# Compact walking humanoid for research labs

**Who needs it, and why**
- University and company labs that study walking, balance and whole-body control.
- They need a humanoid robot that two people can handle, and that lab staff can repair.

**What it is**
- An electric two-legged robot with head, torso, arms and legs.
- 23 driven axes: six in each leg, five in each arm, one in the waist.
- The hands push, touch and carry attached loads. They need not grasp.

**Targets**
- 50 robots a year, middle-priced.
- About 1.25 m tall; at most 500 mm wide with the arms hanging.
- 38 kg with battery.
- Balances on one leg with its weight anywhere on the sole, out to the toe.
- Squats until the thighs are level; runs at 3 m/s.
- Holds 3 kg on each hand in any arm position; each hand reaches at least 350 mm from the shoulder.
- Works two hours on a charge.
- Sees the floor from 1.2 m ahead.

**Must fit**
- The labs' 39.6 V nominal lithium supply. Packs are charged outside the robot and changed with one hand tool.
- An overhead gantry with two hooks, from which the robot hangs whenever it is switched on or off. It may sink when unpowered.

**Safety and surroundings**
- A latching stop on the back cuts power to every drive, even if one contact or one switch has failed.
- Plastic round the cells meets UL 94 V-0.
- Indoors, dry, on flat floors.
- No loose cables on the arms, where they would catch on test objects.
- Drives and cables can be replaced with hand tools.

**The maker**
- A small robotics firm with machining, sheet metal, printing and electronics assembly. Outside suppliers cast, forge, mould, extrude, cut gears, grind and coat, and sell motors, bearings and cells.

**Design reasoning**

## What one leg must carry

The brief allows 38 kg, but my parts estimate comes to about 42.1 kg. I therefore size everything for 413 N.

- **Toe:** the sole reaches 126 mm ahead of the ankle, so 413 × 0.126 = 52 N m.
- **Sole's edge:** 413 × 0.04 = 17 N m.
- **Stance hip:** about 32.9 kg hangs on a roll axis 122 mm from the midline. The swing leg moves its centre to about 159 mm, so 323 × 0.159 = 51 N m.
- **Level-thigh squat:** each leg carries 207 N. The hip and knee levers together are one 305 mm thigh, so neither joint needs more than 63 N m.
- **Running:** 3 m/s over a 0.63 m leg is 4.8 rad/s in stance. The swing needs roughly twice that.

## Keeping weight high in the leg

| Choice | Taken | Alternative | Why it loses |
|---|---|---|---|
| Knee | Drive 115 mm above the joint, with crank and link | Drive on the knee axis | Its bought parts alone weigh 0.9 kg; at 190 instead of 305 mm from the hip, their swing inertia falls by 61% |
| Ankle | Two drives in the shank, with rods | Drives at the ankle | The pitch drive's radius is 36 mm; only 27 mm lies between axis and foot |
| Hip roll | 72 mm drive with a 20 mm motor stack | Same drive, 10 mm stack | 19 N m all day is too little for repeated steps |
| | | 96 mm drive | Moves the axis out 12 mm and adds 0.25 kg of bought parts |
| Pitch rod | Cranked | Straight | It would lean 10°; with 25° of foot roll that is 35°, and the ball allows 32° |

The hip pitch axes fall outward by 15°. A bridge above and a keel below join their two drums.

## One actuator layout, four strengths

Each drive has a frameless motor, two planetary stages, a crossed roller output bearing and its own driver board. Output torque is motor torque × ratio × 0.9; the large drive gives 3.9 × 29 × 0.9 = 102 N m.

| Axis | Needed, N m | All day / peak, N m |
|---|---|---|
| Hip pitch, knee | up to 63 | 36 / 102 |
| Hip roll | 51 | 34 / 70 |
| Hip yaw | 7, lower leg held sideways | 19 / 54 |
| Ankle pitch | 52 | 19 / 54 at the crank |
| Ankle roll | 17 | 11 / 32 at the crank |
| Waist | only turns the trunk | 19 / 54 |
| Shoulder pitch | about 19 | 34 / 70 |
| Shoulder roll | about 19 | 11 / 32 |
| Shoulder yaw, elbow | about 8 | 11 / 32 |
| Forearm twist | near zero, load on its axis | 11 / 32 |

For the shoulder, 3 kg at 420 mm gives 12.4 N m, and the arm adds about 7. Shoulder pitch therefore has hip roll's drive: with the 10 mm stack, 19 N m all day would leave it no margin.

Three hardened pins hold each ring gear. In the large drive each carries 102 / 0.038 / 3 = 895 N, about 55 MPa on its flank between the chamfers. A picked shim lets the front cap clamp the bearing and gear stack despite its tolerances.

## Knee and ankle linkages

The knee crank, link and shank lever form a parallelogram with a 32 mm throw. The controller limits link force to 5 kN. That allows the full 102 N m from 15° to 115° of bend. At 125°, in the squat, it allows 5,000 × 0.032 × sin 150° = 80 N m. The smaller link bush sees 5,000 / (10 × 10) = 50 MPa. I use dry bushes because a ball bearing that fits the 18 mm eye would not carry this force.

Ankle pitch has a 44 mm crank and a 46 mm foot lever. Roll has 34 and 30 mm, which gives 32 × 30 / 34 = 28 N m near level.

## Making fifty a year

Moulds and casting dies would be spread over only 50 to 100 pieces of most shapes a year. I machine the structure and print the covers.

| Pieces | Material | Process and what it asks |
|---|---|---|
| Drive housings, covers, cans, wrists | 6061 | Turned, then drilled or milled; round shapes |
| Output flanges, front caps, rotor parts | 7075 | Turned; close fits |
| Pelvis, thighs, shanks, torso frame | 6061 | Milled; pockets open to a side |
| Forks, cranks, knee link, foot brackets | 7075 | Milled, some from turned blanks |
| Panels, shank plates, camera bracket | 5052 | Laser cut; the bracket also bent |
| Pitch rods | Stainless 304 | Bent bar, tapped ends |
| Pins, ankle crosses, roll rods | 42CrMo4 | Turned or milled; knee and ankle pins hardened and ground |
| Body, head and arm covers | ABS | Printed; 2.4 mm shells on body and head |
| Battery case and lid | ABS V0 | Printed, metal sleeves under the pack's screws |
| Visor | PC | Cut flat, bent hot |
| Soles; hand balls | Rubber | Cut; moulded |
| Boards | FR4 | Machine placed |

Motors, gear sets, bearings, rod ends, cells, computer, camera and buttons are bought.

## Power and moving cables

Eleven cells in series give 39.6 V. With three in parallel the pack holds 475 Wh, or 237 W for two hours. A 70 A main fuse feeds 30 A leg branches and 10 A arm and waist branches. Two transistor switches lie in series, each held on by its own stop-button contact.

Each limb has one chain carrying power and data from drive to drive. Leg cables hang in loops behind the hips and pass the knee in one bow. Arm cables run under covers: a rolling loop at shoulder pitch, bows over the roll and elbow axes, and a coil at yaw. The forearm drive turns only the hub, wrist and ball, so no cable crosses that joint.

## Building and opening it

1. Build the rotor shafts and output bearings on an anvil, so press forces bypass the balls and rollers. Then close the drives.
2. Join the pelvis drums, bridge and keel, and add the waist.
3. Fit the hip forks, roll housings and yaw drives.
4. Build each shank with ankle and foot. Hang it in the thigh, close the thigh's outer plate and bolt the leg to its neck.
5. Add the torso frame, boards, covers and head, then slide in the battery.
6. Build each arm on a stand and hang it by its spool.

Limb plugs latch, and drives are screwed into their links. Two captive M4 screws hold the battery, and one hex key works both.

## Verdict against the brief

| Target | Verdict |
|---|---|
| 50 a year; middle price | Processes suit the volume; not costed |
| 23 driven axes | Met: 2 × 6 + 2 × 5 + 1 |
| Two people can handle it | Each lifts 42.1 / 2 = 21 kg; where they grip it has to be worked out, and the lift tested |
| About 1.25 m tall | Met: 1,254 mm |
| 500 mm wide | Met: 2 × (178 + 420 × sin 4° + 30) = 475 mm across the hands, with the arms 4° out so that the balls clear the hips' sleeves |
| 38 kg | Missed: about 42.1 kg estimated. With shoulder roll's larger drives below and the larger parts round them, more than 4.8 kg must come out of the milled frames; what their strength can spare has to be worked out |
| Weight out to the toe | Missed as a lasting hold: hip roll needs 51 N m against 34 all day, and the ankle's all-day torque keeps the weight about 48 mm ahead of the ankle (19 × 46 / 44 / 413) and 24 mm to the side (11 × 30 / 34 / 413). At peak torque it barely reaches the toe at 15° toe-down (an estimated 52 N m), and misses it at 25° toe-down (49 N m), with the foot rolled 25° (47 N m) or with both (42 N m). The foot's pitch lever must grow to 53 mm. How foot bracket, shank plate and the cable's bow beside the crank make room for it has to be worked out; the longer lever slows the ankle by an eighth. With both tilts it then gives 42 × 53 / 46 = 48 N m, barely more than the toe asks at 38 kg (373 × 0.126 = 47 N m), so this hold has to be measured. No drive here holds 51 N m all day, so a question to the buyer: how long must a one-leg stand last? |
| Level-thigh squat | Met for peak torque and joint range; long holds and balance to be tested |
| 3 m/s | To be tested; hip pitch reaches 14 rad/s, but the torque that each landing asks of knee and ankle has still to be worked out |
| 3 kg in any position | Missed as a lasting hold: shoulder roll needs 19 N m against 11 all day; peak is 32. It needs hip roll's drive, 34 all day, which adds about 0.7 kg of bought parts; its fork and housing, made for a 60 mm drive, must grow to take the 72 mm, and how the arm's cable and covers then pass them has to be worked out. Neither ball nor wrist has a fastening for the load yet; one must be drawn |
| 350 mm reach | Met: 420 mm |
| Two hours | To be tested |
| Floor from 1.2 m | Met if the bought camera sees 58° from top to bottom: about 1.1 m from the body's axis, tilted down 20° |
| 39.6 V, one-tool change | Met |
| Gantry | Met with the slings at most 45° from upright: each then pulls 413 / 2 / cos 45° = 292 N, or 30 kg, and an eye is rated for about 100 kg at that angle, 140 kg in a straight pull. One M8 eye in 8 mm of thread sees about 2.5 MPa if it carries the robot alone. The slings must spread to clear the head, which is as wide as the eyes are apart, so the eyes' rings stand across the robot and are pulled in their plane. Turned a quarter, they would be pulled across, which DIN 580 does not allow |
| Stop after one fault | Two separate paths provided, with the cooler switches named below; to be tested |
| UL 94 V-0 | Not shown yet: case and lid are specified in a V0 grade, but its rating must cover printed walls of 2 mm, and of 1.5 mm over the pack's screws; the bought cell holders, plug and foam are still to be checked |
| Indoor, dry use | Suitable; drive temperatures to be tested |
| No loose arm cables | Met; the leg loops stay exposed |
| Hand-tool repair | Screws, plugs and a puller's thread in the pressed idler pins provide for it; to be tested |

Several weak spots stay open:

- A walk with no sideways sway uses all of hip roll's all-day torque. Thermistors must limit it, and the lighter frames must win back a margin.
- The ankle roll output bearing has an estimated static margin of only 1.2 at peak. Its drive's limit must come down from 32 N m; near level, the sole's edge asks only 17 × 34 / 30 = 19 N m of the crank.
- The joints have no brakes or end stops; the controller keeps their ranges. With the power cut nothing does, so I must work out which joints need stops to spare their cables.
- The inner arm covers can meet the chest before shoulder roll reaches its inward limit. That limit, now 10°, must be drawn in to where they clear.

For one more the remedy is chosen: with a single bank of transistors each, the power board's switches may reach about 130 °C. Heat could short both and defeat the stop, so each has two equal banks in parallel, which halves its heat. How hot they get still needs a test.

The model that follows doesn't yet have the lighter frames, the foot's longer pitch lever, shoulder roll's larger drive and narrower range, the fastening for the hands' load or ankle roll's lower torque limit. All of them must be in it before release.

design.py (build123d, millimetres) builds the pieces and their assembly, and ends with product, the parts list, where each made piece names the folder of its shop programs. Part 1 of 5:

FILE: design.py
"""A 1.25 m electric biped with 23 driven axes: six in each leg, five in each arm and one in the waist.

Each link has its own frame: x to the robot's left, y to its back, z up. Limbs are sized for the left side.
"""

import functools
import math
from collections import defaultdict
from dataclasses import dataclass, replace

from build123d import *


# ---------------------------------------------------------------- Skeleton
HIP_TILT = 15  # the hip pitch axes fall outward
HIP_ARM = 126  # from where they cross, along each, to the hip roll axis
THIGH = 305
SHANK = 280
ANKLE_HEIGHT = 45
SHOULDER_X = 178
SHOULDER_Z = 342  # above the crossing of the hip pitch axes
UPPER_ARM = 210
FOREARM = 210  # to the middle of the ball

POSE = {"hip pitch": 12, "hip roll": -3.5, "hip yaw": 4, "knee": 24}
ARM_POSE = {
    1: {"shoulder pitch": 28, "shoulder roll": 4, "shoulder yaw": 12, "elbow": 110, "forearm twist": 0},
    -1: {"shoulder pitch": 0, "shoulder roll": -1, "shoulder yaw": 4, "elbow": 90, "forearm twist": 0},
}
RANGES = {
    "waist": (-150, 150),
    "hip pitch": (-150, 150),
    "hip roll": (-15, 90),
    "hip yaw": (-150, 150),
    "knee": (-5, 135),
    "ankle roll": (-25, 25),
    "ankle pitch": (-25, 35),
    "shoulder pitch": (-170, 170),
    "shoulder roll": (-10, 160),
    "shoulder yaw": (-105, 105),
    "elbow": (-20, 112),
    "forearm twist": (-105, 105),
}

# ---------------------------------------------------------------- Standard parts and fits
PITCH = {2: 0.4, 2.5: 0.45, 3: 0.5, 4: 0.7, 5: 0.8, 6: 1, 8: 1.25}  # ISO metric coarse
CLEARANCE = {2: 2.4, 2.5: 2.9, 3: 3.4, 4: 4.5, 5: 5.5, 6: 6.6}  # ISO 273 medium
CAP_HEAD = {2: 3.8, 2.5: 4.5, 3: 5.5, 4: 7, 5: 8.5}  # ISO 4762
BUTTON_HEAD = {3: 5.7, 4: 7.6, 5: 9.5, 6: 10.5}  # ISO 7380
SUNK_HEAD = 2.24  # ISO 10642, times the thread
BEARINGS = {"688": (8, 16, 5), "6800": (10, 19, 5), "6801": (12, 21, 5), "6810": (50, 65, 7)}
BEARING_PRESS = 0.015  # N7 seats
PRESS = 0.02  # a reamed hole lies this far under its pin, or over it for a slip fit
SLIP = 0.04  # comes off each spigot
M6_FIT, F7_FIT = 0.01, -0.02  # a ground pin where it is pressed in, and where it runs in a dry bush
G6_FIT = -0.01  # a journal that slides into a ball bearing, behind which no anvil has room
BUSH_BORE = 0.03  # an ISO 3547 bush closes to 0 to 0.06 over its size in an H7 seat
SEAT = 0.1  # a link's bore over its actuator
LEAD = 0.5  # lead-in chamfers
EDGE_BREAK = 0.3  # on the milled links' outer edges: cut by their programs, and not drawn
BOARD = 1.6  # circuit boards


# ---------------------------------------------------------------- Actuators
# Frame: z = 0 is the actuator's front face, +z points to the output, +x to the socket. Depths count back from that face.
HOUSING_LIP = 3  # front cap and shim, over the output bearing
FRONT_CAP = 4  # its rim, which the bearing centres
NIP = 0.05  # by so much at least it clamps bearing, ring gear and bulkhead before it meets the housing
BEARING_SHIM = 0.5  # picked for each measured stack from 0.4 to 0.75 in steps of 0.05, for a nip of 0.05 to 0.1
CARRIER_GAP = 0.3  # before the flange's spigot, so that the screws clamp the narrowest inner ring
LINK_LIP = 4  # of the link that the housing is screwed to
OUTPUT = 5  # the output face
PILOT_DEPTH = 2.5
SPIGOT = 2  # of the driven link, in the pilot
BULKHEAD = 4
BULKHEAD_RIM = (2.5, 2)  # its thickness, and the width of the shoulder that it lies on
CUP_WEB = 5
MAGNET_ROOM = 3  # between rotor cup and board: magnets, air and the encoder chips
COVER_FLANGE = 2.4
COVER_ROOM = 4.5  # over the board
COVER_WALL = 1.5
NOTCH_ROOF = 1  # of the large cover's bevel stays over the socket, 0.9 thick at least
COVER_DOWEL = (2.5, 8)  # two of them place board and cover
SEAL_CORD = 1.5
SEAL_GROOVE = (1.35, 1.7)  # depth, width; the bearing's shim is its rear wall
SEAL_RAMP = (1.5, 20)  # length and angle of the flange's lead-in
GEAR_WALL = 3  # of the ring gear
GEAR_PIN = (3, 12)  # three lie along the ring gear, half in it and half in the housing: 55 MPa on their flanks at 102 N m
CUP_PRESS = 0.004  # times the sun shaft's diameter: the fit holds three times the motor's peak torque when hot
ENCODER_PIN = 4  # austenitic, so that it leaves the magnet its field
ENCODER_MAGNET = (4, 2)  # diametral: beside the steel sun it gives the output's chip 56 mT, 44 to 71 with the gap 0.3 off
ENCODER_RING = (25, 19, 3)  # 14 poles like the motor: 55 mT at the rotor's chip beside it, and no field on the axis
ROTOR_CHIP = 15  # from the axis
PHASE_LEADS, THERMISTOR_LEADS = (150, 180, 210), (227, 233)  # degrees round the axis


@dataclass(frozen=True)
class Drive:
    """One size of integrated actuator."""

    name: str
    d: float  # housing
    roller: tuple  # crossed roller bearing: bore, outside, width
    gear: float  # length of the ring gear
    ratio: int
    motor: tuple  # stator outside, stack, length over the windings, stator bore, rotor bore
    bearing: str  # of the rotor
    hub: float  # round the rotor bearings
    screw: int  # at housing face, output and carrier
    mount: float  # bolt circle of the housing face
    flange: float
    bolts: float  # bolt circle of the output
    pilot: float
    dowel: int
    carrier: tuple  # circle of its screws and pins, pin diameter
    cover: tuple  # bolt circle, screw, dome, width and height of its bevel
    torque: tuple  # N m at the output: all day, peak
    speed: int  # degrees a second
    based_on: object = None  # the size whose output end, board and cover it shares

    family = property(lambda self: self.based_on or self)
    gear_at = property(lambda self: HOUSING_LIP + self.roller[2])
    flange_end = property(lambda self: HOUSING_LIP + self.roller[2] / 2 - CARRIER_GAP)
    grooves = property(lambda self: self.gear_at + GEAR_PIN[1] + 0.3)  # for the ring gear's pins
    bulkhead_at = property(lambda self: self.gear_at + self.gear)
    coil_at = property(lambda self: self.bulkhead_at + BULKHEAD + 0.5)
    stack_at = property(lambda self: self.coil_at + (self.motor[2] - self.motor[1]) / 2)
    board_at = property(lambda self: self.coil_at + self.motor[2] + 1)
    cup_end = property(lambda self: self.board_at - MAGNET_ROOM)
    hub_end = property(lambda self: self.cup_end - CUP_WEB - 0.5)
    spacer = property(lambda self: self.hub_end - self.bulkhead_at - 2 * BEARINGS[self.bearing][2])  # between the rotor bearings
    pin_end = property(lambda self: self.cup_end - ENCODER_MAGNET[1] / 2)
    pin = property(lambda self: 5 * math.ceil(self.pin_end / 5 - 0.2))  # stock length of the encoder's, 7 or more of it in the flange
    length = property(lambda self: self.board_at + BOARD)
    board = property(lambda self: self.d - 1)
    room = property(lambda self: self.cover[2] - 2 * COVER_WALL)  # under the cover, for the board's parts and outer copper
    dowels = property(lambda self: self.cover[0] - 1)  # circle of the cover's
    rollers = property(lambda self: (self.roller[0] + self.roller[1]) / 2)
    phases = property(lambda self: self.motor[3] + 3.4)  # circle of the winding's leads
    sensor = property(lambda self: self.motor[0] - 7)  # circle of its thermistor's leads
    waist = property(lambda self: self.motor[0] + 4)  # of the housing
    grip = property(lambda self: 7 if self.screw == 3 else 9)  # thread in the housing face


SMALL = Drive("Small", 60, (25, 41, 8), 15, 30, (50, 14, 22, 35, 26), "688", 21, 3, 51, 36, 29.5, 23, 3, (15, 4), (56, 2, 51.5, 1, 1), (11, 32), 970)
MEDIUM = Drive("Medium", 72, (30, 55, 10), 17, 43, (60, 10, 19, 43, 33), "6800", 25, 4, 64, 48, 39, 29, 3, (16.5, 5), (67, 2.5, 61.5, 1, 1), (19, 54), 860)
LARGE = Drive("Large", 96, (60, 76, 8), 16, 29, (85, 13, 24, 63, 51), "6801", 28, 5, 85, 70, 50, 38, 4, (25, 8), (91.5, 2.5, 86, 8, 2.6), (36, 102), 800)
# Hip roll holds the body up through every step, and shoulder pitch the arm with its load: the medium drive with twice the stack. Its driver's 30 A set the peak.
LONG = replace(MEDIUM, name="Long", motor=(60, 20, 29, 43, 33), torque=(34, 70), based_on=MEDIUM)

# ---------------------------------------------------------------- Connectors and cables
# Length, width, height. The wider a mouth, the lower it is, and a rib parts the leg's: no plug enters another kind of socket.
SOCKETS = {
    "Gateway": (12, 17, 3.8), "Drive": (12, 14, 4.4), "Button": (12, 12, 5), "Feed": (12, 10, 5.8),
    "Network": (12, 9, 6.4), "Signal": (12, 8, 7), "Leg": (14, 18, 8),
}
LEG_RIB = 6
MOUTH = (6, 1.4, 0.8)  # depth, side walls, floor and roof
LATCH = (0.8, 0.6, 5)  # thickness of its arm, barb, its root before the mouth
PLUG_NECK = 1.2
PLUG_PLAY = 0.3  # in the links' windows, which take the cables' pull off the boards


@dataclass(frozen=True)
class Plug:
    """A plug whose body is moulded on its cables; at a drive the cable in and the cable on are spliced inside it."""

    name: str
    socket: str
    length: float
    width: float
    thickness: float
    cable: float = 0  # from the socket to the cables in its two ends
    sunk: float = 0  # below the board's face
    rise: float = 0  # of a leg that stands up from its end

    middle = property(lambda self: self.sunk - self.thickness / 2)


DRIVE_PLUG = Plug("Drive", "Drive", 15, 14, 9, 10.5, 2.6)
KNEE_PLUG = Plug("Knee", "Drive", 14.5, 14, 17, 10, 11)  # both cables leave at one end, side by side
ARM_PLUG = Plug("Arm", "Drive", 10, 13, 6, 7)
CAN_PLUG = Plug("Can", "Drive", 12, 13, 10, 9, 4)  # its cables run along the arm
ANGLE_PLUG = Plug("Angle", "Drive", 17, 13, 6, rise=25)  # its leg holds the cable that comes over the fork's cheek
ANGLE_LEG = 9  # width of that leg
PLUG_TRAVEL = 8  # until it is out of its socket and past the idler cap
LEG_PLUG = Plug("Leg", "Leg", 14, 17, 10, sunk=1)
FEED_PLUG = Plug("Feed", "Feed", 10, 10, 6)
NETWORK_PLUG = Plug("Network", "Network", 10, 9, 7)
SIGNAL_PLUG = Plug("Signal", "Signal", 10, 8, 7)
BUTTON_PLUG = Plug("Button", "Button", 10, 12, 6)
GATEWAY_PLUG = Plug("Gateway", "Gateway", 10, 17, 7)
LEG_CORE, LEG_JACKET = 3, 0.75  # two of AWG 12 in ETFE lie side by side, with the data pair between them
LEG_CABLE = 2 * (LEG_CORE + LEG_JACKET)
GATEWAY_CABLE, ARM_CABLE, SIGNAL_CABLE, DATA_PAIR, WIRE = 5, 4, 3, 2, 1.2
BEND = 3.2  # times a cable's diameter
CLIP = (1.2, 8, 9)  # P-clip: band, width, from the cable to its screw
CLIP_NUT = (3, 5.5, 2.4)  # ISO 4032, behind the shank's plate: thread, flats, height

# ---------------------------------------------------------------- Pelvis
HIP_FACE = 75  # housing face of the hip pitch drive, along its axis
DRUM_R = 58
DRUM_LENGTH = 53
DRUM_FLAT = 36  # half width of its top
DRUM_SCREWS = [(a, y) for a in (40, 68) for y in (-28, 28)]  # along the hip pitch axis and across
DRUM_DOWELS = [(54, -28), (54, 28)]
LUG = (36, 8, 88, 20)  # under each drum: inner face along the axis, thickness, reach, half width
LUG_SCREWS = [(76, -9), (76, 9)]  # reach, across
DRUM_CLIP = (52, 50)  # the cable clip's screw: along the axis, degrees below level
BRIDGE_TOP = 62
BRIDGE_DECK = 8
BRIDGE_WING = 14

# The can that holds a medium drive at hip yaw and waist, and a long one at shoulder pitch
CAN_D = 78
CAN_LENGTH = 48
CAN_FLANGE = (94, 4)  # diameter, thickness
CAN_BOLTS = 86

# ---------------------------------------------------------------- Hip
HIP_FORK = (46, 6, 37)  # base from the roll axis, its thickness, radius of the cheeks
HIP_CHEEK = 8  # at the output
IDLER_CHEEK = 5  # opposite
HIP_ROLL_FACE = 37  # housing face of the roll drive, in front of the leg's middle
HIP_RING_R = 39
HIP_NECK = (38.5, 63, 8)  # radius, lower face, thickness of its flange
HIP_CONE = (57, 19, 44)  # from the ring's corners to the neck: radius, its top and foot below the roll axis
HIP_FLOWER = (46, 25, 6, 4)  # the bright ring: outside, bore, height, depth of its notches and of its recess
SLEEVE = (114, 60, 2)  # diameter, height, wall
SLEEVE_HOLES = (3, 11)  # two in its front: diameter, from each end
YAW_LANE = 51  # radius of the cable's rolling loop inside it
SLEEVE_SLOT = (30, 36, 8)  # the cable's way in: degrees from the side to its middle, degrees long, width
YAW_FACE = HIP_NECK[1] + SLEEVE[2] + CAN_LENGTH
CAP = 6  # idler cap
CAP_SCREW = (2.5, 3.3)  # two radial screws hold it: thread, from the back face
CAP_PULLER = 40  # between the two M4 that draw it out
CAP_STEP = 1.5  # its seat over the actuator's
CAP_PLAY = 0.06  # H7/f7
IDLER_BEARING = "6801"  # in the arms
IDLER_BUSH = (12, 14, 6)  # in the hips, which take the landings: bore, outside, length
IDLER_PIN = (14, 18, 1.5)  # shank, head, head's height

# ---------------------------------------------------------------- Thigh and knee
NECK_WEB = 8  # of the thigh neck
TENON = (27.5, 24)  # half length, half width
TENON_PLAY = 0.12  # in the neck, whose cheeks the two bolts draw onto it
TENON_TOP = YAW_FACE + OUTPUT + NECK_WEB
SADDLE = (135, 12, 151)  # of the neck on the drum: where its slopes start below the hip, their run, its lowest point
SADDLE_BLEND = (8, 82, 1.2, 129)  # radius, the diameter that it runs out to, its rim over the slopes, its top below the hip
TENON_BOLTS = (12, TENON_TOP + 6, 29)  # from the middle, below the hip, seat of the head
KNEE_DRIVE_Z = 190
KNEE_DRUM_R = 56
KNEE_R = 25
THIGH_INNER = 40
THIGH_OUTER = (44, 40)  # at the drum, at the knee
KNEE_NOTCH = (-15.5, 27.5)  # between the fork's arms; the plate parts from the thigh at the second
CRANK_ROOM = 48.5
DRUM_BOLTS = 51.8  # radius of the screws in the drum's wall
KNEE_COVER = (71, 24, 125, 258)  # inner face, half width of ear and chin, top, bottom
KNEE_COVER_BLEND = 8  # of ear and chin into its drum
KNEE_CRANK = (32, 10, 25)  # throw, thickness, its lead over the shank in degrees
KNEE_LINK = (11.5, 10, 4)  # inner face, width, wall of its eyes with their bushes
LINK_PIN, LINK_PIN_AT = 10, -7  # in the shank's lever, held at both ends; its inner end
CRANK_PIN, CRANK_PIN_END = 12, 10  # its shoulders lie between crank and cheek
CHEEK = (8, 4, 42)  # of the knee crank, beyond the link: thickness, web, bore
CHEEK_SCREWS = (14, 5.5, 4.8)  # along the crank, across, radius of the pillar round them
CHEEK_BEARING = "6810"  # in the thigh plate; it takes 60% of the link's force
LINK_BUSH, CRANK_BUSH = [(pin, pin + 2, KNEE_LINK[1]) for pin in (LINK_PIN, CRANK_PIN)]  # bore, outside, length
KNEE_BUSH = (12, 14, 9, 20, 1)  # bore, outside, length, flange, its thickness
KNEE_PIN = 60  # length; it is captive between the blind seats of its bushes
KNEE_PLAY = 0.1  # at each flange
KNEE_CLIP = (17, -270, 30)  # where the cable crosses it on the inner arm, and its lean

# ---------------------------------------------------------------- Shank, ankle and foot
SHANK_SIDES = (-34, 36)
SHANK_PLATE = 2
SHANK_PLATE_SCREWS = [(6, -46), (-14, -149), (18, -138)]
SHANK_CLIP = (-10, -67, 80)  # the cable clip's screw in that plate, and the cable's lean to the back
KNEE_BOW = [(-44, -47, -30), (-41, -37, -71)]  # 155 of cable between the knee's clips: it bends on 28 or more from -5 to 135 degrees
PITCH_DRIVE = (-10, -12, -107)  # housing face of the ankle pitch drive
PITCH_WALL_R = 39.5  # with the knee folded it just clears the thigh's drum
CRANK_SLOT_TOP = 53
ROLL_DRIVE = (0, -21, -178)  # housing face of the ankle roll drive
SHANK_BACK = 30
POST = (10, 22, 14, 18)  # half width, half depth, half gap of its fork, crotch above the ankle
CRANK = 6  # thickness of the ankle cranks
CRANK_RIM = 3  # of their discs, round the output flange
CRANK_BOSS = (12, 3)  # under each crank's ball: diameter, height
PITCH_THROW = 44
PITCH_LEVER = (46, 15)  # on the foot: length, degrees below level
ROLL_THROW = 34
ROD_END = (15, 16, 20, 6, 8.4, 11)  # ball, its width, eye, its width, the ball's necks and feet
BALL_SCREW = 6  # its preload holds 1.8 kN by friction and 25 N m before it gaps; a rod gives 1.65 kN and 13 N m at most
ROD_STUD = (12, 11)  # from the ball's middle to its thread; its length in the rod
ROD_START = 19  # from a ball's middle to the rod
PITCH_STUD, ROLL_STUD = 8, 6  # the cranked rod bends its studs with 60 MPa in walking, 205 at peak torque
LOCK_NUTS = {6: (10, 3), 8: (13, 4)}  # ISO 4035: flats, height
PITCH_ROD = (12, 32, 60, 23, 57.5, 16)  # diameter, upper straight, bend radius, bend, slant, lower straight
ROLL_ROD = (10, 64)
CROSS = (11, 13, 8)  # half sizes
ANKLE_PIN = 10
TRUNNION = (8, 7.5)  # the shank of each roll pin, in the cross: diameter, length
ANKLE_BUSH = (10, 12, 7, 18, 1)  # bore, outside, length, flange, its thickness
ROLL_BALL_X = 30
FOOT = (126, 60, 40, 35)  # toe, heel, half width at the ball of the foot, at the heel
FOOT_PLATE = 13
FOOT_CHAMFER = 4
SOLE = 5
FOOT_TOP = -ANKLE_HEIGHT + SOLE + FOOT_PLATE
BRACKET = (22, 56, 28, 4)  # half width, front, back, thickness
BRACKET_LUG = (12, 7, 9)  # inner face, thickness, radius
BRACKET_SCREWS = [(x, y) for x in (-15.5, 15.5) for y in (-26, 21.5)]
CLEVIS = (7, 7)  # thickness, radius

# ---------------------------------------------------------------- Arm
ARM_D = 66
ARM_RING_R = 34
ARM_FACE = 31  # housing face of shoulder roll and elbow drives from the arm's middle
ARM_CHEEK = 5
CHEEK_ROUND = 3  # on its outer edge
SHOULDER_FORK = (46, 6, 29)  # base from the roll axis, its thickness, radius of the cheeks
ELBOW_FORK = (57, 7, 31)
SHOULDER_NECK = 76
ELBOW_NECK = 62
HUB = (54, 12, 4, 6.5)  # diameter, height, web, height of its screws
SPOOL = (38, 14.5, 8.5, 20)  # on the yaw output: its stem's diameter and height, height of its flange, bore
SPOOL_THREAD = 7.5  # depth of the four M4 in its flange
COIL_ROOM = (62, 5)  # round the spool: diameter, and the height of the can's rim that shares its wall
ARM_CAN = 72  # behind the housing face
ARM_SPIGOT = 10
BALL_D = 60
BALL_SEAT = (21, 30, 28)  # its flat below the middle; diameter and length of the stub

# The arm's cable runs under covers, on the back of the shoulder and the inner side of the arm
DUCT = (2, 5.4, 11, 19)  # wall, room over a cheek, half width, half width over the yaw coil's way out
DUCT_ROOF = 44.5  # from the middle of a can
CHEEK_GRIP = (38, 9, 6, 0.4)  # from the joint's axis, its screws from the cable, length, squeeze
CAN_GRIP = (27, 6.5, 37)  # behind the yaw drive's face, its screws from the cable, their seat from the can's middle
NECK_DUCT = (36, 15, 22)  # from the joint's axis, half width, sweep of its nose, which passes the fork
NECK_DUCT_SCREWS = (10.5, 45)  # from the cable, from the joint's axis
NECK_FLAT = 15  # length of its seat
COIL = (24.5, 30, 40.3)  # of the cable round the spool: radius, half angle of the gap in the can's rim, radius at which it turns down
COLLAR = (50.3, 91, 49, 130.5)  # rolling loop at shoulder pitch: radius, x of its fixed leg; radius and x of the cover's mouth

# ---------------------------------------------------------------- Torso
BASE_Z = BRIDGE_TOP + CAN_LENGTH + OUTPUT
FRAME_PLATE = 8
FRAME_X = SHOULDER_X - SHOULDER_FORK[0] - OUTPUT - CAN_LENGTH  # outer face of the sides
FRAME_Y = 50
FRAME_TOP = 392
FRAME_SCREWS = (-35, 35)
EDGE_X = FRAME_X - FRAME_PLATE / 2  # screws in the sides' edges
PANEL = 3
CHEST_PANEL = (146, 340, (155, 245, 330))  # bottom, top, screws
BACK_PANEL = (290, 358, (298, 350))
PANEL_SPACER = 15  # under the back panel: the stop button stands 12 proud of the cover, the power button stays below it
SIDE_CLIP = (37, 297)  # the screw of the arm cable's clip
CHEST_SCREWS = (134, 365)
BACK_SCREWS = (278, 380)
SKIRT_SCREW = (78, 96)
BUTTONS = (24, 329, 16)  # from the middle, height, panel hole
EYE_X = 56
COMPUTER = (110, 110, 26, 215, 90)  # width, height, depth, height of its middle, pitch of its screws
SWITCH = (60, 50, 16, 36, 308, 44)  # width, height, depth, x and height of its middle, pitch of its screws
FAN = (80, 10, 71.5)  # on the computer's fins: side, depth, pitch of its screws
VENTS = (36, 308)  # in the chest, where its air leaves: x and height of their middle
IMU = (30, 22, 12, 46, -25, 22)  # length, width, height, x, y, pitch of its screws
POWER_BOARD = (132, 96, 215, 5, (122, 86))  # width, height, height of its middle, spacers, pitch of its screws
BOARD_SOCKETS = {  # on its lower edge (-1) or upper edge (1), from the middle, and the plug
    "left leg": (-1, -47, LEG_PLUG), "waist feed": (-1, -29, ARM_PLUG), "right leg": (-1, -11, LEG_PLUG),
    "right arm": (1, -45, ARM_PLUG), "fan feed": (1, -28, FEED_PLUG), "computer feed": (1, -14, FEED_PLUG),
    "buttons": (1, 2, BUTTON_PLUG), "switch feed": (1, 22, GATEWAY_PLUG), "left arm": (1, 45, ARM_PLUG),
}
FUSE_PEG = (1.5, -27.5, 2.4)  # of each leg's fuse holder: beside its socket, height, hole
PORT_HEIGHT = 9  # of the leads over the foot of computer and switch
LEAD_CLIPS = {"power": (62, 267, 270), "serial": (60, 160, 90), "camera": (-66, 290, 0)}  # on the chest panel: x and height of the screw, turn
BATTERY = (70.5, 142, -10, 68, 2.5)  # half width, height, front, back, wall
BATTERY_Z = BASE_Z + FRAME_PLATE
BATTERY_EAR = 84
BATTERY_LID = 16
BATTERY_PLUG = (24, 10)
BATTERY_PINS = (16, 4)  # of its socket in the power board: pitch, hole
SOCKET_EARS = (24, 10, 2.5)  # of that socket: pitch of their screws, width, thickness
SOCKET_WASHER = (7, 3.2, 0.5)  # ISO 7089, on each ear
BATTERY_SLEEVE = (8, 4.3, 20)  # through each ear of the case, it takes the screw's load off the plastic: outside, bore, length
BATTERY_WASHER = (12, 4.3, 1)  # ISO 7093
WIRE_INSERT = (4.9, 4, 10)  # DIN 8140, for the screws that are worked at each change of battery: its outer thread, its inner, length
CELL = (21, 70, 21.5)  # diameter, length, pitch
CELL_ROOM = 0.5  # the printed case's sides and roof stand back so far from the cell block's room
LID_HOLES = (3.8, 6.6)  # for its screws and their heads: ISO 273 coarse, and 0.2 that a printed hole closes
CELL_PAD = (100, 20, 3.5)  # foam, squeezed to 2.5
WAIST_LANES = {"right leg": 54, "waist feed": 60.2, "left leg": 66.4}  # radii of the cables' rolling loops
CORD_GRIP = (105, 12, 10, 13.2, 0.4)  # angle round the waist, width, height, its screws from its middle, squeeze
WALL = 2.4  # printed covers
BACK_FLAT = 82.5  # round the battery and the buttons
SEAM = 0.3  # between left and right covers
# Rows of the covers: height, half width, front, back, fullness of the section
TORSO_ROWS = [
    (68, 86, -70, 69, 3),
    (76, 97, -77, 75, 3),
    (100, 104, -84, 78, 3.2),
    (150, 110, -93, 82, 3.4),
    (220, 118, -97, 84, 3.5),
    (290, 124, -95, 84, 3.5),
    (345, 127, -86, 80, 3.5),
    (380, 124, -78, 74, 3.5),
    (400, 114, -68, 66, 3.5),
    (410, 96, -56, 55, 3.2),
    (414, 70, -40, 40, 3),
]

# ---------------------------------------------------------------- Head
HEAD_ROWS = [
    (426, 15, -55, -25, 2.4),
    (430, 24, -64, -6, 2.6),
    (438, 32, -69, 22, 2.8),
    (451, 41, -72, 46, 2.9),
    (470, 49, -73, 63, 2.9),
    (490, 54, -73, 73, 2.8),
    (510, 56, -72, 78, 2.5),
    (530, 56, -71, 78, 2.3),
    (548, 53, -67, 73, 2.2),
    (566, 45, -57, 62, 2.1),
    (580, 32, -41, 45, 2),
    (588, 18, -23, 27, 2),
    (591, 5, -4, 10, 2),
]
FACE = (68, 30, 53)  # its flat in front of the neck, half width of that, angle of the cheeks
VISOR = (506, 532, 51, 75, 66)  # bottom, top, half width, front at the middle and at the ends
VISOR_RADII = (8, 100)  # its corners, its sweep
VISOR_WALL = 2.5
VISOR_SCREWS = 35  # from the middle
VISOR_END = 36  # in front of the neck
TEMPLE = (2.4, 10)  # wall behind each end of the visor, and its length
FACE_SLOT = (492, 44, 34)  # the camera looks out of it: bottom, half width at top and bottom
FACE_LIP = (7, 5)  # under the slot: its depth, and its bevel
FACE_BLENDS = (14, 1.8)  # between the flat and the cheeks; bevel up the sides of the slot
NECK = (36, 490, 56, 5, 46)  # diameter, top, flange, its thickness, its bolt circle
NECK_SCREWS = 19  # circle on its top
CAMERA = (66, 20, 24, 45)  # width, height, depth, pitch of its screws
CAMERA_LENSES = (-25, -6, 12, 25)
CAMERA_TILT = 20  # downward, and the floor from 1 m on
CAMERA_BRACKET = (3, 43, 64, 549, 3)  # thickness, front face of its top, width, top, bend radius
CAMERA_SLANT = 38  # length of the bracket's leaning part
CAMERA_CABLE = 10  # holes for its cable and plug
BROW_SCREW = (22, 542)
HEAD_SCREWS = [(-31, 476), (31, 476), (0, 564)]

# ================================================================ Features that many pieces have
CUT, KEEP = Mode.SUBTRACT, Mode.INTERSECT
UP, DOWN = (0, 0, 1), (0, 0, -1)
BELOW, ABOVE = (Align.CENTER, Align.CENTER, Align.MAX), (Align.CENTER, Align.CENTER, Align.MIN)
ORIGIN = Location()


def sin(angle):
    return math.sin(math.radians(angle))


def cos(angle):
    return math.cos(math.radians(angle))


def frame(origin, z, x=None, side=1):
    """A place with its z and x directions; side -1 gives its counterpart on the robot's right."""
    x = x or ((0, 0, 1) if abs(z[2]) < 0.5 else (0, 1, 0))
    origin, z, x = (Vector(side * a, b, c) for a, b, c in (origin, z, x))
    return Location(Plane(origin, x_dir=x, z_dir=z))


def circle_of(at, d, z=0, count=6, start=30):
    """Places on a bolt circle."""
    return [at * Rot(0, 0, start + k * 360 / count) * Pos(d / 2, 0, z) for k in range(count)]


def radial(at, d, z):
    """Four places round a tube, facing out."""
    return [spot * Rot(0, 90, 0) for spot in circle_of(at, d, z, 4, 45)]


def turned(*points, mode=Mode.ADD):
    """Revolves the outline (radius, z) about z; a third number rounds that corner."""
    with BuildSketch(Plane.XZ) as section:
        outline(*points)
    revolve(section.sketch, Axis.Z, mode=mode)


def outline(*points, mode=Mode.ADD):
    """A polygon in the open sketch; a third number rounds that corner."""
    face = Face(Wire.make_polygon([p[:2] for p in points]))
    for x, y, r in (p for p in points if len(p) == 3):
        face = face.fillet_2d(r, [face.vertices().sort_by_distance((x, y, 0))[0]])
    add(face if face.normal_at().Z > 0 else -face, mode=mode)


def belt(*wheels, mode=Mode.ADD):
    """The outline that runs anticlockwise round circles (x, y, r); r is 0 at a corner and negative in a hollow."""
    runs = []
    for (ax, ay, ar), (bx, by, br) in zip(wheels, wheels[1:] + wheels[:1]):
        heading = math.atan2(by - ay, bx - ax) + math.asin((ar - br) / math.hypot(bx - ax, by - ay))
        out = Vector(math.sin(heading), -math.cos(heading))
        runs.append((Vector(ax, ay) + out * ar, Vector(bx, by) + out * br))
    edges = []
    for (start, end), (following, _) in zip(runs, runs[1:] + runs[:1]):
        edges.append(Edge.make_line(start, end))
        if (following - end).length > 1e-6:
            edges.append(Edge.make_tangent_arc(end, end - start, following))
    add(Face(Wire(edges)), mode=mode)


def block(x, y, z, mode=Mode.ADD):
    """A box between limits."""
    with Locations((sum(x) / 2, sum(y) / 2, sum(z) / 2)):
        Box(abs(x[1] - x[0]), abs(y[1] - y[0]), abs(z[1] - z[0]), mode=mode)


def ring(outside, bore, z0, z1, lead=0):
    """A plain ring about z, with its outer edges broken."""
    r = outside / 2
    rim = [(r - lead, z0), (r, z0 + lead), (r, z1 - lead), (r - lead, z1)] if lead else [(r, z0), (r, z1)]
    turned((bore / 2, z0), *rim, (bore / 2, z1))


def peg(spots, d, height, lead=0):
    """Round bosses that stand on the places, with a lead-in at the tip."""
    with Locations(*spots):
        Cylinder(d / 2, height - lead, align=ABOVE)
        if lead:
            with Locations((0, 0, height - lead)):
                Cone(d / 2, d / 2 - lead, lead, align=ABOVE)


def drilled(spots, d, depth, lead=0):
    """Holes that go down from the places, with a lead-in at the mouth."""
    with Locations(*spots):
        Cylinder(d / 2, depth, align=BELOW, mode=CUT)
        if lead:
            Cone(d / 2, d / 2 + lead, lead, align=BELOW, mode=CUT)


def tapped(spots, m, depth, blind=True):
    """Threads at their major diameter; a blind one is drilled three pitches deeper."""
    drilled(spots, m, depth)
    if blind:
        drilled(spots, round(m - PITCH[m], 1) if m > 2.5 else m - PITCH[m], depth + 3 * PITCH[m])


def counterbored(spots, m, depth, height):
    """Clearance holes below the seats of cap screws, and room for their heads above."""
    drilled(spots, CLEARANCE[m], depth)
    with Locations(*spots):
        Cylinder(math.ceil(2 * CAP_HEAD[m] + 1) / 4, height, align=ABOVE, mode=CUT)


def countersunk(spots, m, depth, height=0):
    """Clearance holes for countersunk screws whose heads lie level with the places, and room above them."""
    head, hole = SUNK_HEAD * m / 2, CLEARANCE[m] / 2
    drilled(spots, 2 * hole, depth)
    with Locations(*spots):
        Cone(hole, head, head - hole, align=BELOW, mode=CUT)
        if height:
            Cylinder(head, height, align=ABOVE, mode=CUT)


def drive_seat(at, size, depth):
    """The bore for an actuator, and the lip that its housing is screwed to."""
    drilled([at], size.d + SEAT, depth)
    drilled([at * Pos(0, 0, -depth) * Rot(180, 0, 0)], size.d + SEAT, 1, LEAD)
    drilled([at * Pos(0, 0, LINK_LIP)], size.flange + 1, LINK_LIP)
    countersunk(circle_of(at, size.mount, LINK_LIP), size.screw, LINK_LIP)


def output_seat(at, size, thickness, spigot=True):
    """Spigot, screw holes and dowel hole of a link on an actuator's output."""
    if spigot:
        peg([at * Pos(0, 0, OUTPUT) * Rot(180, 0, 0)], size.pilot - SLIP, SPIGOT, LEAD)
    countersunk(circle_of(at, size.bolts, OUTPUT + thickness), size.screw, thickness)
    drilled([at * Pos(size.bolts / 2, 0, OUTPUT + thickness)], size.dowel - PRESS, thickness)


def plug_window(at, size, plug, reach):
    """The window through which the plug reaches an actuator's socket."""
    with BuildSketch(Plane(at * frame((size.d / 2 - 2, 0, plug.middle - size.length), (1, 0, 0), (0, 1, 0)))) as window:
        RectangleRounded(plug.width + 2 * PLUG_PLAY, plug.thickness + 2 * PLUG_PLAY, 2 + PLUG_PLAY)
    extrude(window.sketch, reach, mode=CUT)


def mirrored(piece):
    with BuildPart() as other:
        mirror(piece, Plane.YZ)
    return other.part


def even(rows, count):
    """Rows at even steps, on curves that pass through the given ones and never overshoot them."""
    steps = [math.hypot(b[0] - a[0], max(abs(v - u) for u, v in zip(a[1:4], b[1:4]))) for a, b in zip(rows, rows[1:])]
    rates = [[(v - u) / h for u, v in zip(a, b)] for a, b, h in zip(rows, rows[1:], steps)]
    slopes = [rates[0], *([2 * p * q / (p + q) if p * q > 0 else 0 for p, q in zip(a, b)] for a, b in zip(rates, rates[1:])), rates[-1]]
    out = []
    for i in range(count):
        s, k = i * sum(steps) / (count - 1), 0
        while k < len(steps) - 1 and s > steps[k]:
            s, k = s - steps[k], k + 1
        t, h = s / steps[k], steps[k]
        ends = zip(rows[k], rows[k + 1], slopes[k], slopes[k + 1])
        out.append([(1 + 2 * t) * (1 - t) ** 2 * a + t * (1 - t) ** 2 * h * p + t * t * (3 - 2 * t) * b + t * t * (t - 1) * h * q for a, b, p, q in ends])
    return out


def skin(rows, inset=0):
    """A smooth body through the rows, smaller all round by the inset."""
    low, high, wide = rows[0][0], rows[-1][0], max(r[1] for r in rows)
    front, back = min(r[2] for r in rows), max(r[3] for r in rows)

    def drawn_in(v, a, b):
        return a + inset + (v - a) * (b - a - 2 * inset) / (b - a)

    sections = []
    for z, half, y0, y1, n in even(rows, 22):
        points = []
        for angle in range(0, 360, 15):
            reach = (abs(cos(angle)) ** n + abs(sin(angle)) ** n) ** (-1 / n)
            x, y = half * reach * sin(angle), (y0 + y1) / 2 + (y1 - y0) / 2 * reach * cos(angle)
            points.append(Vector(drawn_in(x, -wide, wide), drawn_in(y, front, back), drawn_in(z, low, high)))
        sections.append(Wire([Edge.make_spline(points, periodic=True, parameters=list(range(len(points) + 1)))]))
    return Solid.make_loft(sections)


# ================================================================ Actuator, in four sizes
def gear_pins(at, size, z):
    """Three places on the ring gear's rim."""
    return circle_of(at, size.roller[1], z, 3, 60)


def cap_screws(at, size, z):
    return circle_of(at, size.mount, z, 2, 0)


def cover_screws(at, size, depth):
    return [spot * Rot(180, 0, 0) for spot in circle_of(at, size.cover[0], -depth, 4, 45)]


def cover_dowels(at, size, depth):
    return [spot * Rot(180, 0, 0) for spot in circle_of(at, size.dowels, -depth, 2, 90)]


def make_housing(size):
    """One bore in front centres bulkhead, ring gear and output bearing; the stator lies in the rear. Waisted between its screws."""
    r, stator, seat, face = size.d / 2, size.motor[0] / 2 + 0.025, size.roller[1] / 2, -FRONT_CAP - NIP
    ledge, shoulder, wall = -size.bulkhead_at - BULKHEAD_RIM[0], seat - BULKHEAD_RIM[1], -size.bulkhead_at - BULKHEAD
    waist, front, back = size.waist / 2, FRONT_CAP + size.grip + 1, size.board_at - 6
    ramp = 1.5 * (r - waist)
    with BuildPart() as housing:
        turned(
            (seat + 0.3, face), (r - LEAD, face), (r, face - LEAD), (r, -front), (waist, -front - ramp), (waist, ramp - back), (r, -back),
            (r, LEAD - size.board_at), (r - LEAD, -size.board_at), (stator + 0.3, -size.board_at), (stator, 0.3 - size.board_at),
            (stator, -size.stack_at), (stator - 0.8, -size.stack_at), (stator - 0.8, wall),
            (shoulder, wall), (shoulder, ledge), (seat, ledge), (seat, face - 0.3),
        )
        drilled(gear_pins(ORIGIN, size, 0), GEAR_PIN[0] + PRESS, size.grooves)
        with Locations(*gear_pins(ORIGIN, size, -size.grooves)):  # the drill's point
            Cone(0.2, GEAR_PIN[0] / 2 - 0.1, 0.7, align=BELOW, mode=CUT)
        tapped(circle_of(ORIGIN, size.mount, face), size.screw, size.grip)
        tapped(cap_screws(ORIGIN, size, face), 3, 7)
        tapped(cover_screws(ORIGIN, size, size.board_at), size.cover[1], 5)
        drilled(cover_dowels(ORIGIN, size, size.board_at), COVER_DOWEL[0] - PRESS, COVER_DOWEL[1] - COVER_FLANGE - BOARD)
    return housing.part


def make_front_cap(size):
    """Holds the seal and clamps the output bearing through its shim; without it, bearing and reducer slide out to the front."""
    r, seat, lip, face = size.d / 2, (size.roller[1] + PRESS) / 2, size.flange / 2 + 0.15, BEARING_SHIM - HOUSING_LIP
    seal, wall = size.flange / 2 + SEAL_GROOVE[0], face + SEAL_GROOVE[1]
    with BuildPart() as cap:
        turned(
            (lip + 0.2, 0), (r - LEAD, 0), (r, -LEAD), (r, 0.3 - FRONT_CAP), (r - 0.3, -FRONT_CAP), (seat, -FRONT_CAP),
            (seat, face), (seal + 0.2, face), (seal, face + 0.4), (seal, wall), (lip, wall), (lip, -0.2),
        )
        drilled(circle_of(ORIGIN, size.mount), CLEARANCE[size.screw], FRONT_CAP)
        countersunk(cap_screws(ORIGIN, size, 0), 3, FRONT_CAP)
    return cap.part


def make_bearing_shim(size):
    return make_ring(size.roller[1] - 0.2, size.flange + 0.6, BEARING_SHIM)


def make_flange(size):
    """The output: it grips the bearing's inner ring against the carrier, whose three pins drive it. Its rim runs under the whole of the seal's groove."""
    r, pilot, spigot, shoulder = size.flange / 2, size.pilot / 2, size.roller[0] / 2, size.rollers / 2 - 0.6
    floor, end, back, (ramp, angle) = OUTPUT - PILOT_DEPTH, -size.flange_end, 0.3 - HOUSING_LIP, SEAL_RAMP
    with BuildPart() as flange:
        turned(
            (0, floor), (pilot, floor), (pilot, OUTPUT - 0.3), (pilot + 0.3, OUTPUT), (r - ramp * sin(angle), OUTPUT), (r, OUTPUT - ramp * cos(angle)),
            (r, back + 0.1), (r - 0.1, back), (shoulder, back), (shoulder, -HOUSING_LIP),
            (spigot, -HOUSING_LIP), (spigot, end + LEAD), (spigot - LEAD, end), (0, end),
        )
        tapped(circle_of(ORIGIN, size.bolts, OUTPUT), size.screw, OUTPUT - end, blind=False)
        drilled([Pos(size.bolts / 2, 0, OUTPUT)], size.dowel + PRESS, OUTPUT - end)
        countersunk(circle_of(ORIGIN, size.carrier[0], floor, 3, 60), size.screw, floor - end)
        drilled(circle_of(ORIGIN, size.carrier[0], floor, 3, 0), size.carrier[1] + PRESS, floor - end)
        drilled([Pos(0, 0, floor)], ENCODER_PIN - PRESS, floor - end)
    return flange.part


def make_bulkhead(size):
    """Carries both rotor bearings and shuts the greased gear room off from the motor; its rim is a push fit in the housing's bore."""
    _, outside, width = BEARINGS[size.bearing]
    r, hub, seat, front, back = (size.roller[1] - PRESS) / 2, size.hub / 2, (outside - BEARING_PRESS) / 2, -size.bulkhead_at, -size.hub_end
    rim, body = front - BULKHEAD_RIM[0], size.roller[1] / 2 - BULKHEAD_RIM[1] - 0.2
    with BuildPart() as bulkhead:
        turned(
            (seat + 0.3, front), (r - 0.3, front), (r, front - 0.3), (r, rim + 0.3), (r - 0.3, rim), (body, rim), (body, front - BULKHEAD), (hub, front - BULKHEAD),
            (hub, back + LEAD), (hub - LEAD, back), (seat + 0.3, back), (seat, back + 0.3), (seat, back + width),
            (seat - 1, back + width), (seat - 1, front - width), (seat, front - width), (seat, front - 0.3),
        )
    return bulkhead.part


def make_rotor_spacer(size):
    """As long as the bulkhead's shoulder: the force that presses the cup home goes through the inner rings and spares the balls."""
    bore = BEARINGS[size.bearing][0]
    return make_ring(bore + 2.5, bore + 0.1, size.spacer, 0.2)


def make_rotor_cup(size):
    """Carries the magnet ring outside and the rotor's encoder magnet behind, and is pressed on the sun shaft."""
    r, bore = (size.motor[4] - SLIP) / 2, round(BEARINGS[size.bearing][0] * (1 - CUP_PRESS), 2) / 2
    front, back, magnet = 3 - size.stack_at, -size.cup_end, ENCODER_RING[1] / 2 - 0.05
    with BuildPart() as cup:
        turned(
            (r - 1.5, front), (r + 1, front), (r + 1, front - 1), (r, front - 1), (r, back + 0.8), (r - 0.3, back + 0.5),
            (magnet, back + 0.5), (magnet, back), (bore, back), (bore, back + CUP_WEB - 0.3), (bore + 0.3, back + CUP_WEB),
            (r - 1.5, back + CUP_WEB),
        )
    return cup.part

def make_drive_cover(size):
    """Clamps the board's bare rim on the housing, whatever its thickness, and holds the socket down in its notch."""
    r, dome, room, face = size.d / 2, size.cover[2] / 2, size.room / 2, -size.length
    (across, down), (length, width, _) = size.cover[3:], SOCKETS["Drive"]
    roof, back = face - COVER_ROOM, face - COVER_ROOM - COVER_WALL
    slope = [(room - across + 1, roof)] if across > 1 else []
    with BuildPart() as cover:
        turned(
            (room, face), (r, face), (r, face - COVER_FLANGE + LEAD), (r - LEAD, face - COVER_FLANGE),
            (dome, face - COVER_FLANGE), (dome, back + down), (dome - across, back), (0, back),
            (0, roof), *slope, (room, roof + down * (across - 1) / across),
        )
        with BuildSketch(Plane.XY.offset(face)):
            with Locations((r, 0)):
                RectangleRounded(2 * length + 6, width + 0.4, 3.2)
        extrude(amount=-COVER_ROOM, mode=CUT)
        if down > COVER_WALL:  # where the bevel would thin the notch's roof to nothing, the notch goes right through
            with BuildSketch(Plane.XY.offset(face)):
                with Locations((r, 0)):
                    RectangleRounded(2 * (r - dome + across - NOTCH_ROOF), width + 0.4, 3.2)
            extrude(amount=back - face, mode=CUT)
        drilled(cover_screws(ORIGIN, size, size.length + COVER_FLANGE), CLEARANCE[size.cover[1]], COVER_FLANGE)
        drilled(cover_dowels(ORIGIN, size, size.length + COVER_FLANGE), COVER_DOWEL[0] + PRESS, COVER_FLANGE)
    return cover.part


def make_driver_board(size):
    """Notched for the cover's screws and dowels."""
    with BuildPart() as board:
        with BuildSketch():
            Circle(size.board / 2)
            for circle, count, start, width in ((size.cover[0], 4, 45, CLEARANCE[size.cover[1]]), (size.dowels, 2, 90, COVER_DOWEL[0] + SLIP)):
                with PolarLocations(circle / 2 + 2, count, start):
                    SlotCenterToCenter(4, width, mode=CUT)
        extrude(amount=BOARD)
    return board.part


def make_roller_ring(size, outer):
    """One ring of the crossed roller bearing; the rollers are drawn as a ridge on the inner one."""
    bore, outside, width = size.roller
    r, v, mid = size.rollers / 2, width / 4, -HOUSING_LIP - width / 2
    edge, way = (outside / 2, 1) if outer else (bore / 2, -1)
    track = r + 0.25 * way
    with BuildPart() as race:
        turned(
            (track, -HOUSING_LIP), (edge - 0.4 * way, -HOUSING_LIP), (edge, -HOUSING_LIP - 0.4), (edge, 0.4 - size.gear_at),
            (edge - 0.4 * way, -size.gear_at), (track, -size.gear_at), (track, mid - v), (track + v, mid), (track, mid + v),
        )
    return race.part


def make_ring_gear(size):
    """Three half-round grooves hand its torque to the housing's pins; teeth not drawn."""
    with BuildPart() as gear:
        ring(size.roller[1], size.roller[1] - 2 * GEAR_WALL, -size.bulkhead_at, -size.gear_at, 0.3)
        drilled(gear_pins(ORIGIN, size, -size.gear_at), GEAR_PIN[0] + PRESS, size.gear)
    return gear.part


def make_carrier(size):
    """Output carrier, both sets of planets and the carrier between them, as one solid without teeth."""
    sun, inside = BEARINGS[size.bearing][0] / 2 + 1, size.roller[1] / 2 - GEAR_WALL
    face, plate, first = -HOUSING_LIP - size.roller[2] / 2, -size.gear_at - 3, 4.5 - size.bulkhead_at
    planet = inside - sun - 0.3
    with BuildPart() as carrier:
        turned(
            (0, face), (size.roller[0] / 2, face), (size.roller[0] / 2, -size.gear_at),
            (size.rollers / 2 - 0.6, -size.gear_at), (size.rollers / 2 - 0.6, plate), (0, plate),
        )
        peg(circle_of(ORIGIN, size.carrier[0], face, 3, 0), size.carrier[1], 6)
        peg(circle_of(ORIGIN, inside + sun, first + 2, 3, 0), planet, plate - first - 2)  # second stage
        ring(2 * sun, 0, first + 2, plate)
        ring(2 * inside - 4, 0, first, first + 2)
        peg(circle_of(ORIGIN, inside + sun, first - 4, 3, 60), planet, 4)  # first stage
        drilled([Pos(0, 0, face)], ENCODER_PIN + 0.5, face - first)
        drilled(circle_of(ORIGIN, size.carrier[0], face, 3, 60), size.screw, face - plate)
    return carrier.part


def make_sun(size):
    """The first sun gear on its hollow shaft."""
    r, bore, shoulder = BEARINGS[size.bearing][0] / 2, ENCODER_PIN / 2 + 0.25, -size.bulkhead_at
    with BuildPart() as sun:
        turned((bore, shoulder + 4), (r + 1, shoulder + 4), (r + 1, shoulder), (r, shoulder), (r, 0.5 - size.cup_end), (bore, 0.5 - size.cup_end))
    return sun.part


def make_stator(size):
    """Lamination stack and potted windings."""
    outside, stack, length, bore, _ = size.motor
    r, coil, inside = outside / 2, outside / 2 - 1.8, bore / 2
    a, b, c, d = -size.coil_at, -size.stack_at, -size.stack_at - stack, -size.coil_at - length
    with BuildPart() as stator:
        turned(
            (inside, b), (inside + 1.3, b), (inside + 1.3, a - 1), (inside + 2.3, a), (coil - 1, a), (coil, a - 1), (coil, b), (r, b),
            (r, c), (coil, c), (coil, d + 1), (coil - 1, d), (inside + 2.3, d), (inside + 1.3, d + 1), (inside + 1.3, c), (inside, c),
        )
    return stator.part


def make_rotor(size):
    _, stack, _, bore, inside = size.motor
    with BuildPart() as rotor:
        ring(bore - 1.2, inside, -size.stack_at - stack - 2, 2 - size.stack_at)
    return rotor.part


def tongue(socket, play):
    """The section of a socket's mouth, keyed by one corner, less the play."""
    (_, width, height), (_, side, wall) = SOCKETS[socket], MOUTH
    y, floor, roof = width / 2 - side - play, -wall - play, wall + play - height
    with BuildSketch(Plane.YZ) as section:
        outline((-y, floor), (y, floor), (y, roof + 1.2), (y - 1.2, roof), (-y, roof))
        if socket == "Leg":
            with Locations((0, floor)):
                Rectangle(LEG_RIB + 2 * play, 1.2 * height, mode=CUT)
    return section.sketch


def socket_mouth(at, socket):
    """The mouth and, in its side, the catch for the plug's barb."""
    (_, width, height), (depth, side, wall) = SOCKETS[socket], MOUTH
    extrude(at * tongue(socket, 0), depth, dir=(at * Pos(-1, 0, 0)).position - at.position, mode=CUT)
    with Locations(at * Pos(1.4 - depth, -width / 2 + side / 2, -height / 2)):
        Box(2.2, side, height - 2 * wall, mode=CUT)


def make_socket(socket):
    """Right-angle board socket; its mouth is at x = 0, the board at z = 0. Contacts not drawn."""
    length, width, height = SOCKETS[socket]
    with BuildPart() as part:
        block((-length, 0), (-width / 2, width / 2), (-height, 0))
        socket_mouth(ORIGIN, socket)
    return part.part


def make_plug(plug):
    """Its latch locks with a square barb, and lets go only when the pad on its arm is pressed. Contacts not drawn."""
    (_, width, height), (depth, side, wall), (arm, barb, root), play = SOCKETS[plug.socket], MOUTH, LATCH, 0.05
    flank, tip = side + play - width / 2, 0.2 - depth
    slit = flank + arm + barb + 0.1
    with BuildPart() as part:
        extrude(Pos(PLUG_NECK, 0, 0) * tongue(plug.socket, play), PLUG_NECK - tip, dir=(-1, 0, 0))
        block((0, PLUG_NECK), (slit, min(width, plug.width) / 2 - 1), (-height, 0))
        with BuildSketch(Plane.YZ.offset(PLUG_NECK)):
            with Locations((0, plug.middle)):
                RectangleRounded(plug.width, plug.thickness, 2)
        extrude(amount=plug.length - PLUG_NECK)
        if plug.rise:
            with BuildSketch(Plane.XY.offset(plug.middle)):
                with Locations((plug.length - plug.thickness / 2, 0)):
                    RectangleRounded(plug.thickness, ANGLE_LEG, 1)
            extrude(amount=-plug.rise - plug.middle)
        block((tip, root), (-plug.width, slit), (-plug.thickness, plug.thickness), CUT)
        with BuildSketch(Plane.XY.offset(-wall - play)):
            outline((tip, flank), (root, flank), (root, flank + arm), (tip, flank + arm))
            outline((tip + 0.2, flank), (tip + 1.6, flank - barb), (tip + 2.2, flank - barb), (tip + 2.2, flank))
            outline((0.4, flank), (0.4, flank - 1), (2.4, flank - 1), (2.4, flank))  # the pad
        extrude(amount=2 * (wall + play) - height)
    return part.part


def make_clip(d):
    """A P-clip; the cable runs along y, the screw is at +x."""
    band, width, screw = CLIP
    with BuildPart() as clip:
        with BuildSketch(Plane.XZ):
            outline((0, 0), (screw + width / 2, 0), (screw + width / 2, 2 * band), (0, 2 * band))
            with Locations((0, d / 2 + band)):
                Circle(d / 2 + band)
                Circle(d / 2, mode=CUT)
        extrude(amount=width / 2, both=True)
        drilled([Pos(screw, 0, 2 * band)], CLEARANCE[3], 2 * band)
    return clip.part


# ================================================================ Standard parts
def make_screw(standard, m, length):
    """ISO 4762, ISO 7380 or ISO 10642, with its hexagon socket."""
    r = m / 2
    if standard == 4762:
        head, top, key = CAP_HEAD[m] / 2, m, {2: 1.5, 2.5: 2, 3: 2.5, 4: 3, 5: 4}[m]
        side = [(r, 0), (head, 0), (head, 0.9 * m), (head - 0.08 * m, m)]
    elif standard == 7380:
        head, top, key = BUTTON_HEAD[m] / 2, 0.55 * m, {3: 2, 4: 2.5, 5: 3, 6: 4}[m]
        side = [(r, 0), (head, 0), (head, 0.08 * m), (0.8 * head, 0.33 * m), (0.42 * head, top)]
    else:
        head, top, key = SUNK_HEAD * r, 0, {2.5: 1.5, 3: 2, 4: 2.5, 5: 3}[m]
        side = [(r, r - head), (head, 0)]
    with BuildPart() as screw:
        turned((0, -length), (r, -length), *side, (0, top))
        with BuildSketch(Plane.XY.offset(top)):
            RegularPolygon(key / 2, 6, major_radius=False)
        extrude(amount=-0.42 * m, mode=CUT)
    return screw.part


def make_ring(outside, bore, length, lead=0):
    """A dowel, magnet, shim, spacer or plain bush, standing on z = 0."""
    with BuildPart() as part:
        ring(outside, bore, 0, length, lead)
    return part.part


def make_dowel(d, length):
    return make_ring(d, 0, length, d / 10)


def make_pin(*steps):
    """A hardened and ground pin, standing on z = 0; steps: diameter and length, from below."""
    side, z = [], 0
    for d, length in steps:
        side, z = [*side, (d / 2, z), (d / 2, z + length)], z + length
    first, last = side[0][0], side[-1][0]
    with BuildPart() as pin:
        turned((0, 0), (first - LEAD, 0), (first, LEAD), *side[1:-1], (last, z - LEAD), (last - LEAD, z), (0, z))
    return pin.part


def make_shim(size):
    bore = BEARINGS[size.bearing][0]
    return make_ring(bore + 2.5, bore + 0.1, 0.5)


def make_bearing_ring(number, outer):
    """One ring of a shielded ball bearing, without its balls."""
    bore, outside, width = BEARINGS[number]
    inner = bore + 0.32 * (outside - bore)
    return make_ring(outside, inner + 0.4, width, 0.3) if outer else make_ring(inner, bore, width)


def make_seal(size):
    """A greased O-ring as it lies in its groove, where it is squeezed by a tenth."""
    with BuildPart() as seal:
        Torus((size.flange + SEAL_GROOVE[0]) / 2, SEAL_CORD / 2)
    return seal.part


def make_insert():
    with BuildPart() as insert:
        ring(4, 3, -4, 0)
    return insert.part


def make_nut(m, flats, height):
    with BuildPart() as nut:
        with BuildSketch():
            RegularPolygon(flats / 2, 6, major_radius=False)
            Circle(m / 2, mode=CUT)
        extrude(amount=height)
    return nut.part


def make_plain_bush(bore, outside, length):
    return make_ring(outside, bore + BUSH_BORE, length)


def make_flanged_bush(bore, outside, length, flange, wall):
    """ISO 3547, with the largest bend under its flange: as large as its wall."""
    r, inside = outside / 2, (bore + BUSH_BORE) / 2
    with BuildPart() as bush:
        turned((inside, wall - length), (r, wall - length), (r, 0, wall), (flange / 2, 0), (flange / 2, wall), (inside, wall, wall))
    return bush.part


def make_rod_eye(m):
    """The eye of a rod end: its bore lies along x, its thread runs down -z."""
    (ball, _, eye, width, _, _), neck = ROD_END, ROD_STUD[0]
    with BuildPart() as part:
        turned((0, 0), (m / 2, 0), (m / 2, -ROD_START - ROD_STUD[1]), (0, -ROD_START - ROD_STUD[1]))
        for side in (1, -1):
            block((side * width / 2, side * m), (-m, m), (-neck, 0), CUT)
        Cylinder(eye / 2, width, rotation=(0, 90, 0))
        Sphere(ball / 2 + 0.03, rotation=(0, 90, 0), mode=CUT)
    return part.part


def make_rod_ball():
    """Its necks flare to broad feet, which the screw clamps."""
    ball, width, _, _, neck, foot = ROD_END
    with BuildPart() as part:
        Sphere(ball / 2)
        half = [(neck / 2, width / 2 - 1.6), (foot / 2, width / 2 - 0.6), (foot / 2, width / 2), (0, width / 2)]
        turned(*half, *[(r, -z) for r, z in reversed(half)])
        Cylinder(BALL_SCREW / 2 + 0.03, width, mode=CUT)
    return part.part


def make_eye_bolt():
    """DIN 580, M8."""
    with BuildPart() as bolt:
        turned((0, -13), (4, -13), (4, 0), (10, 0), (10, 3), (7, 6), (0, 6))
        with Locations((0, 0, 18)):
            Torus(14, 3.9, rotation=(90, 0, 0))
    return bolt.part


# ================================================================ Pelvis
def hip_axis(side, along, up=0, y=0):
    """A place along a hip pitch axis, with z outward and x upward."""
    out, rise = (cos(HIP_TILT), 0, -sin(HIP_TILT)), (sin(HIP_TILT), 0, cos(HIP_TILT))
    return frame((along * out[0] + up * rise[0], y, along * out[2] + up * rise[2]), out, rise, side)


def hip_point(along, up):
    at = hip_axis(1, along, up).position
    return at.X, at.Z


def drum_top(side, spots, height=0):
    return [hip_axis(side, a, DRUM_R + height, y) * Rot(0, 90, 0) for a, y in spots]


def lug_screws(side, height):
    return [hip_axis(side, LUG[0] + height, -reach, y) for reach, y in LUG_SCREWS]
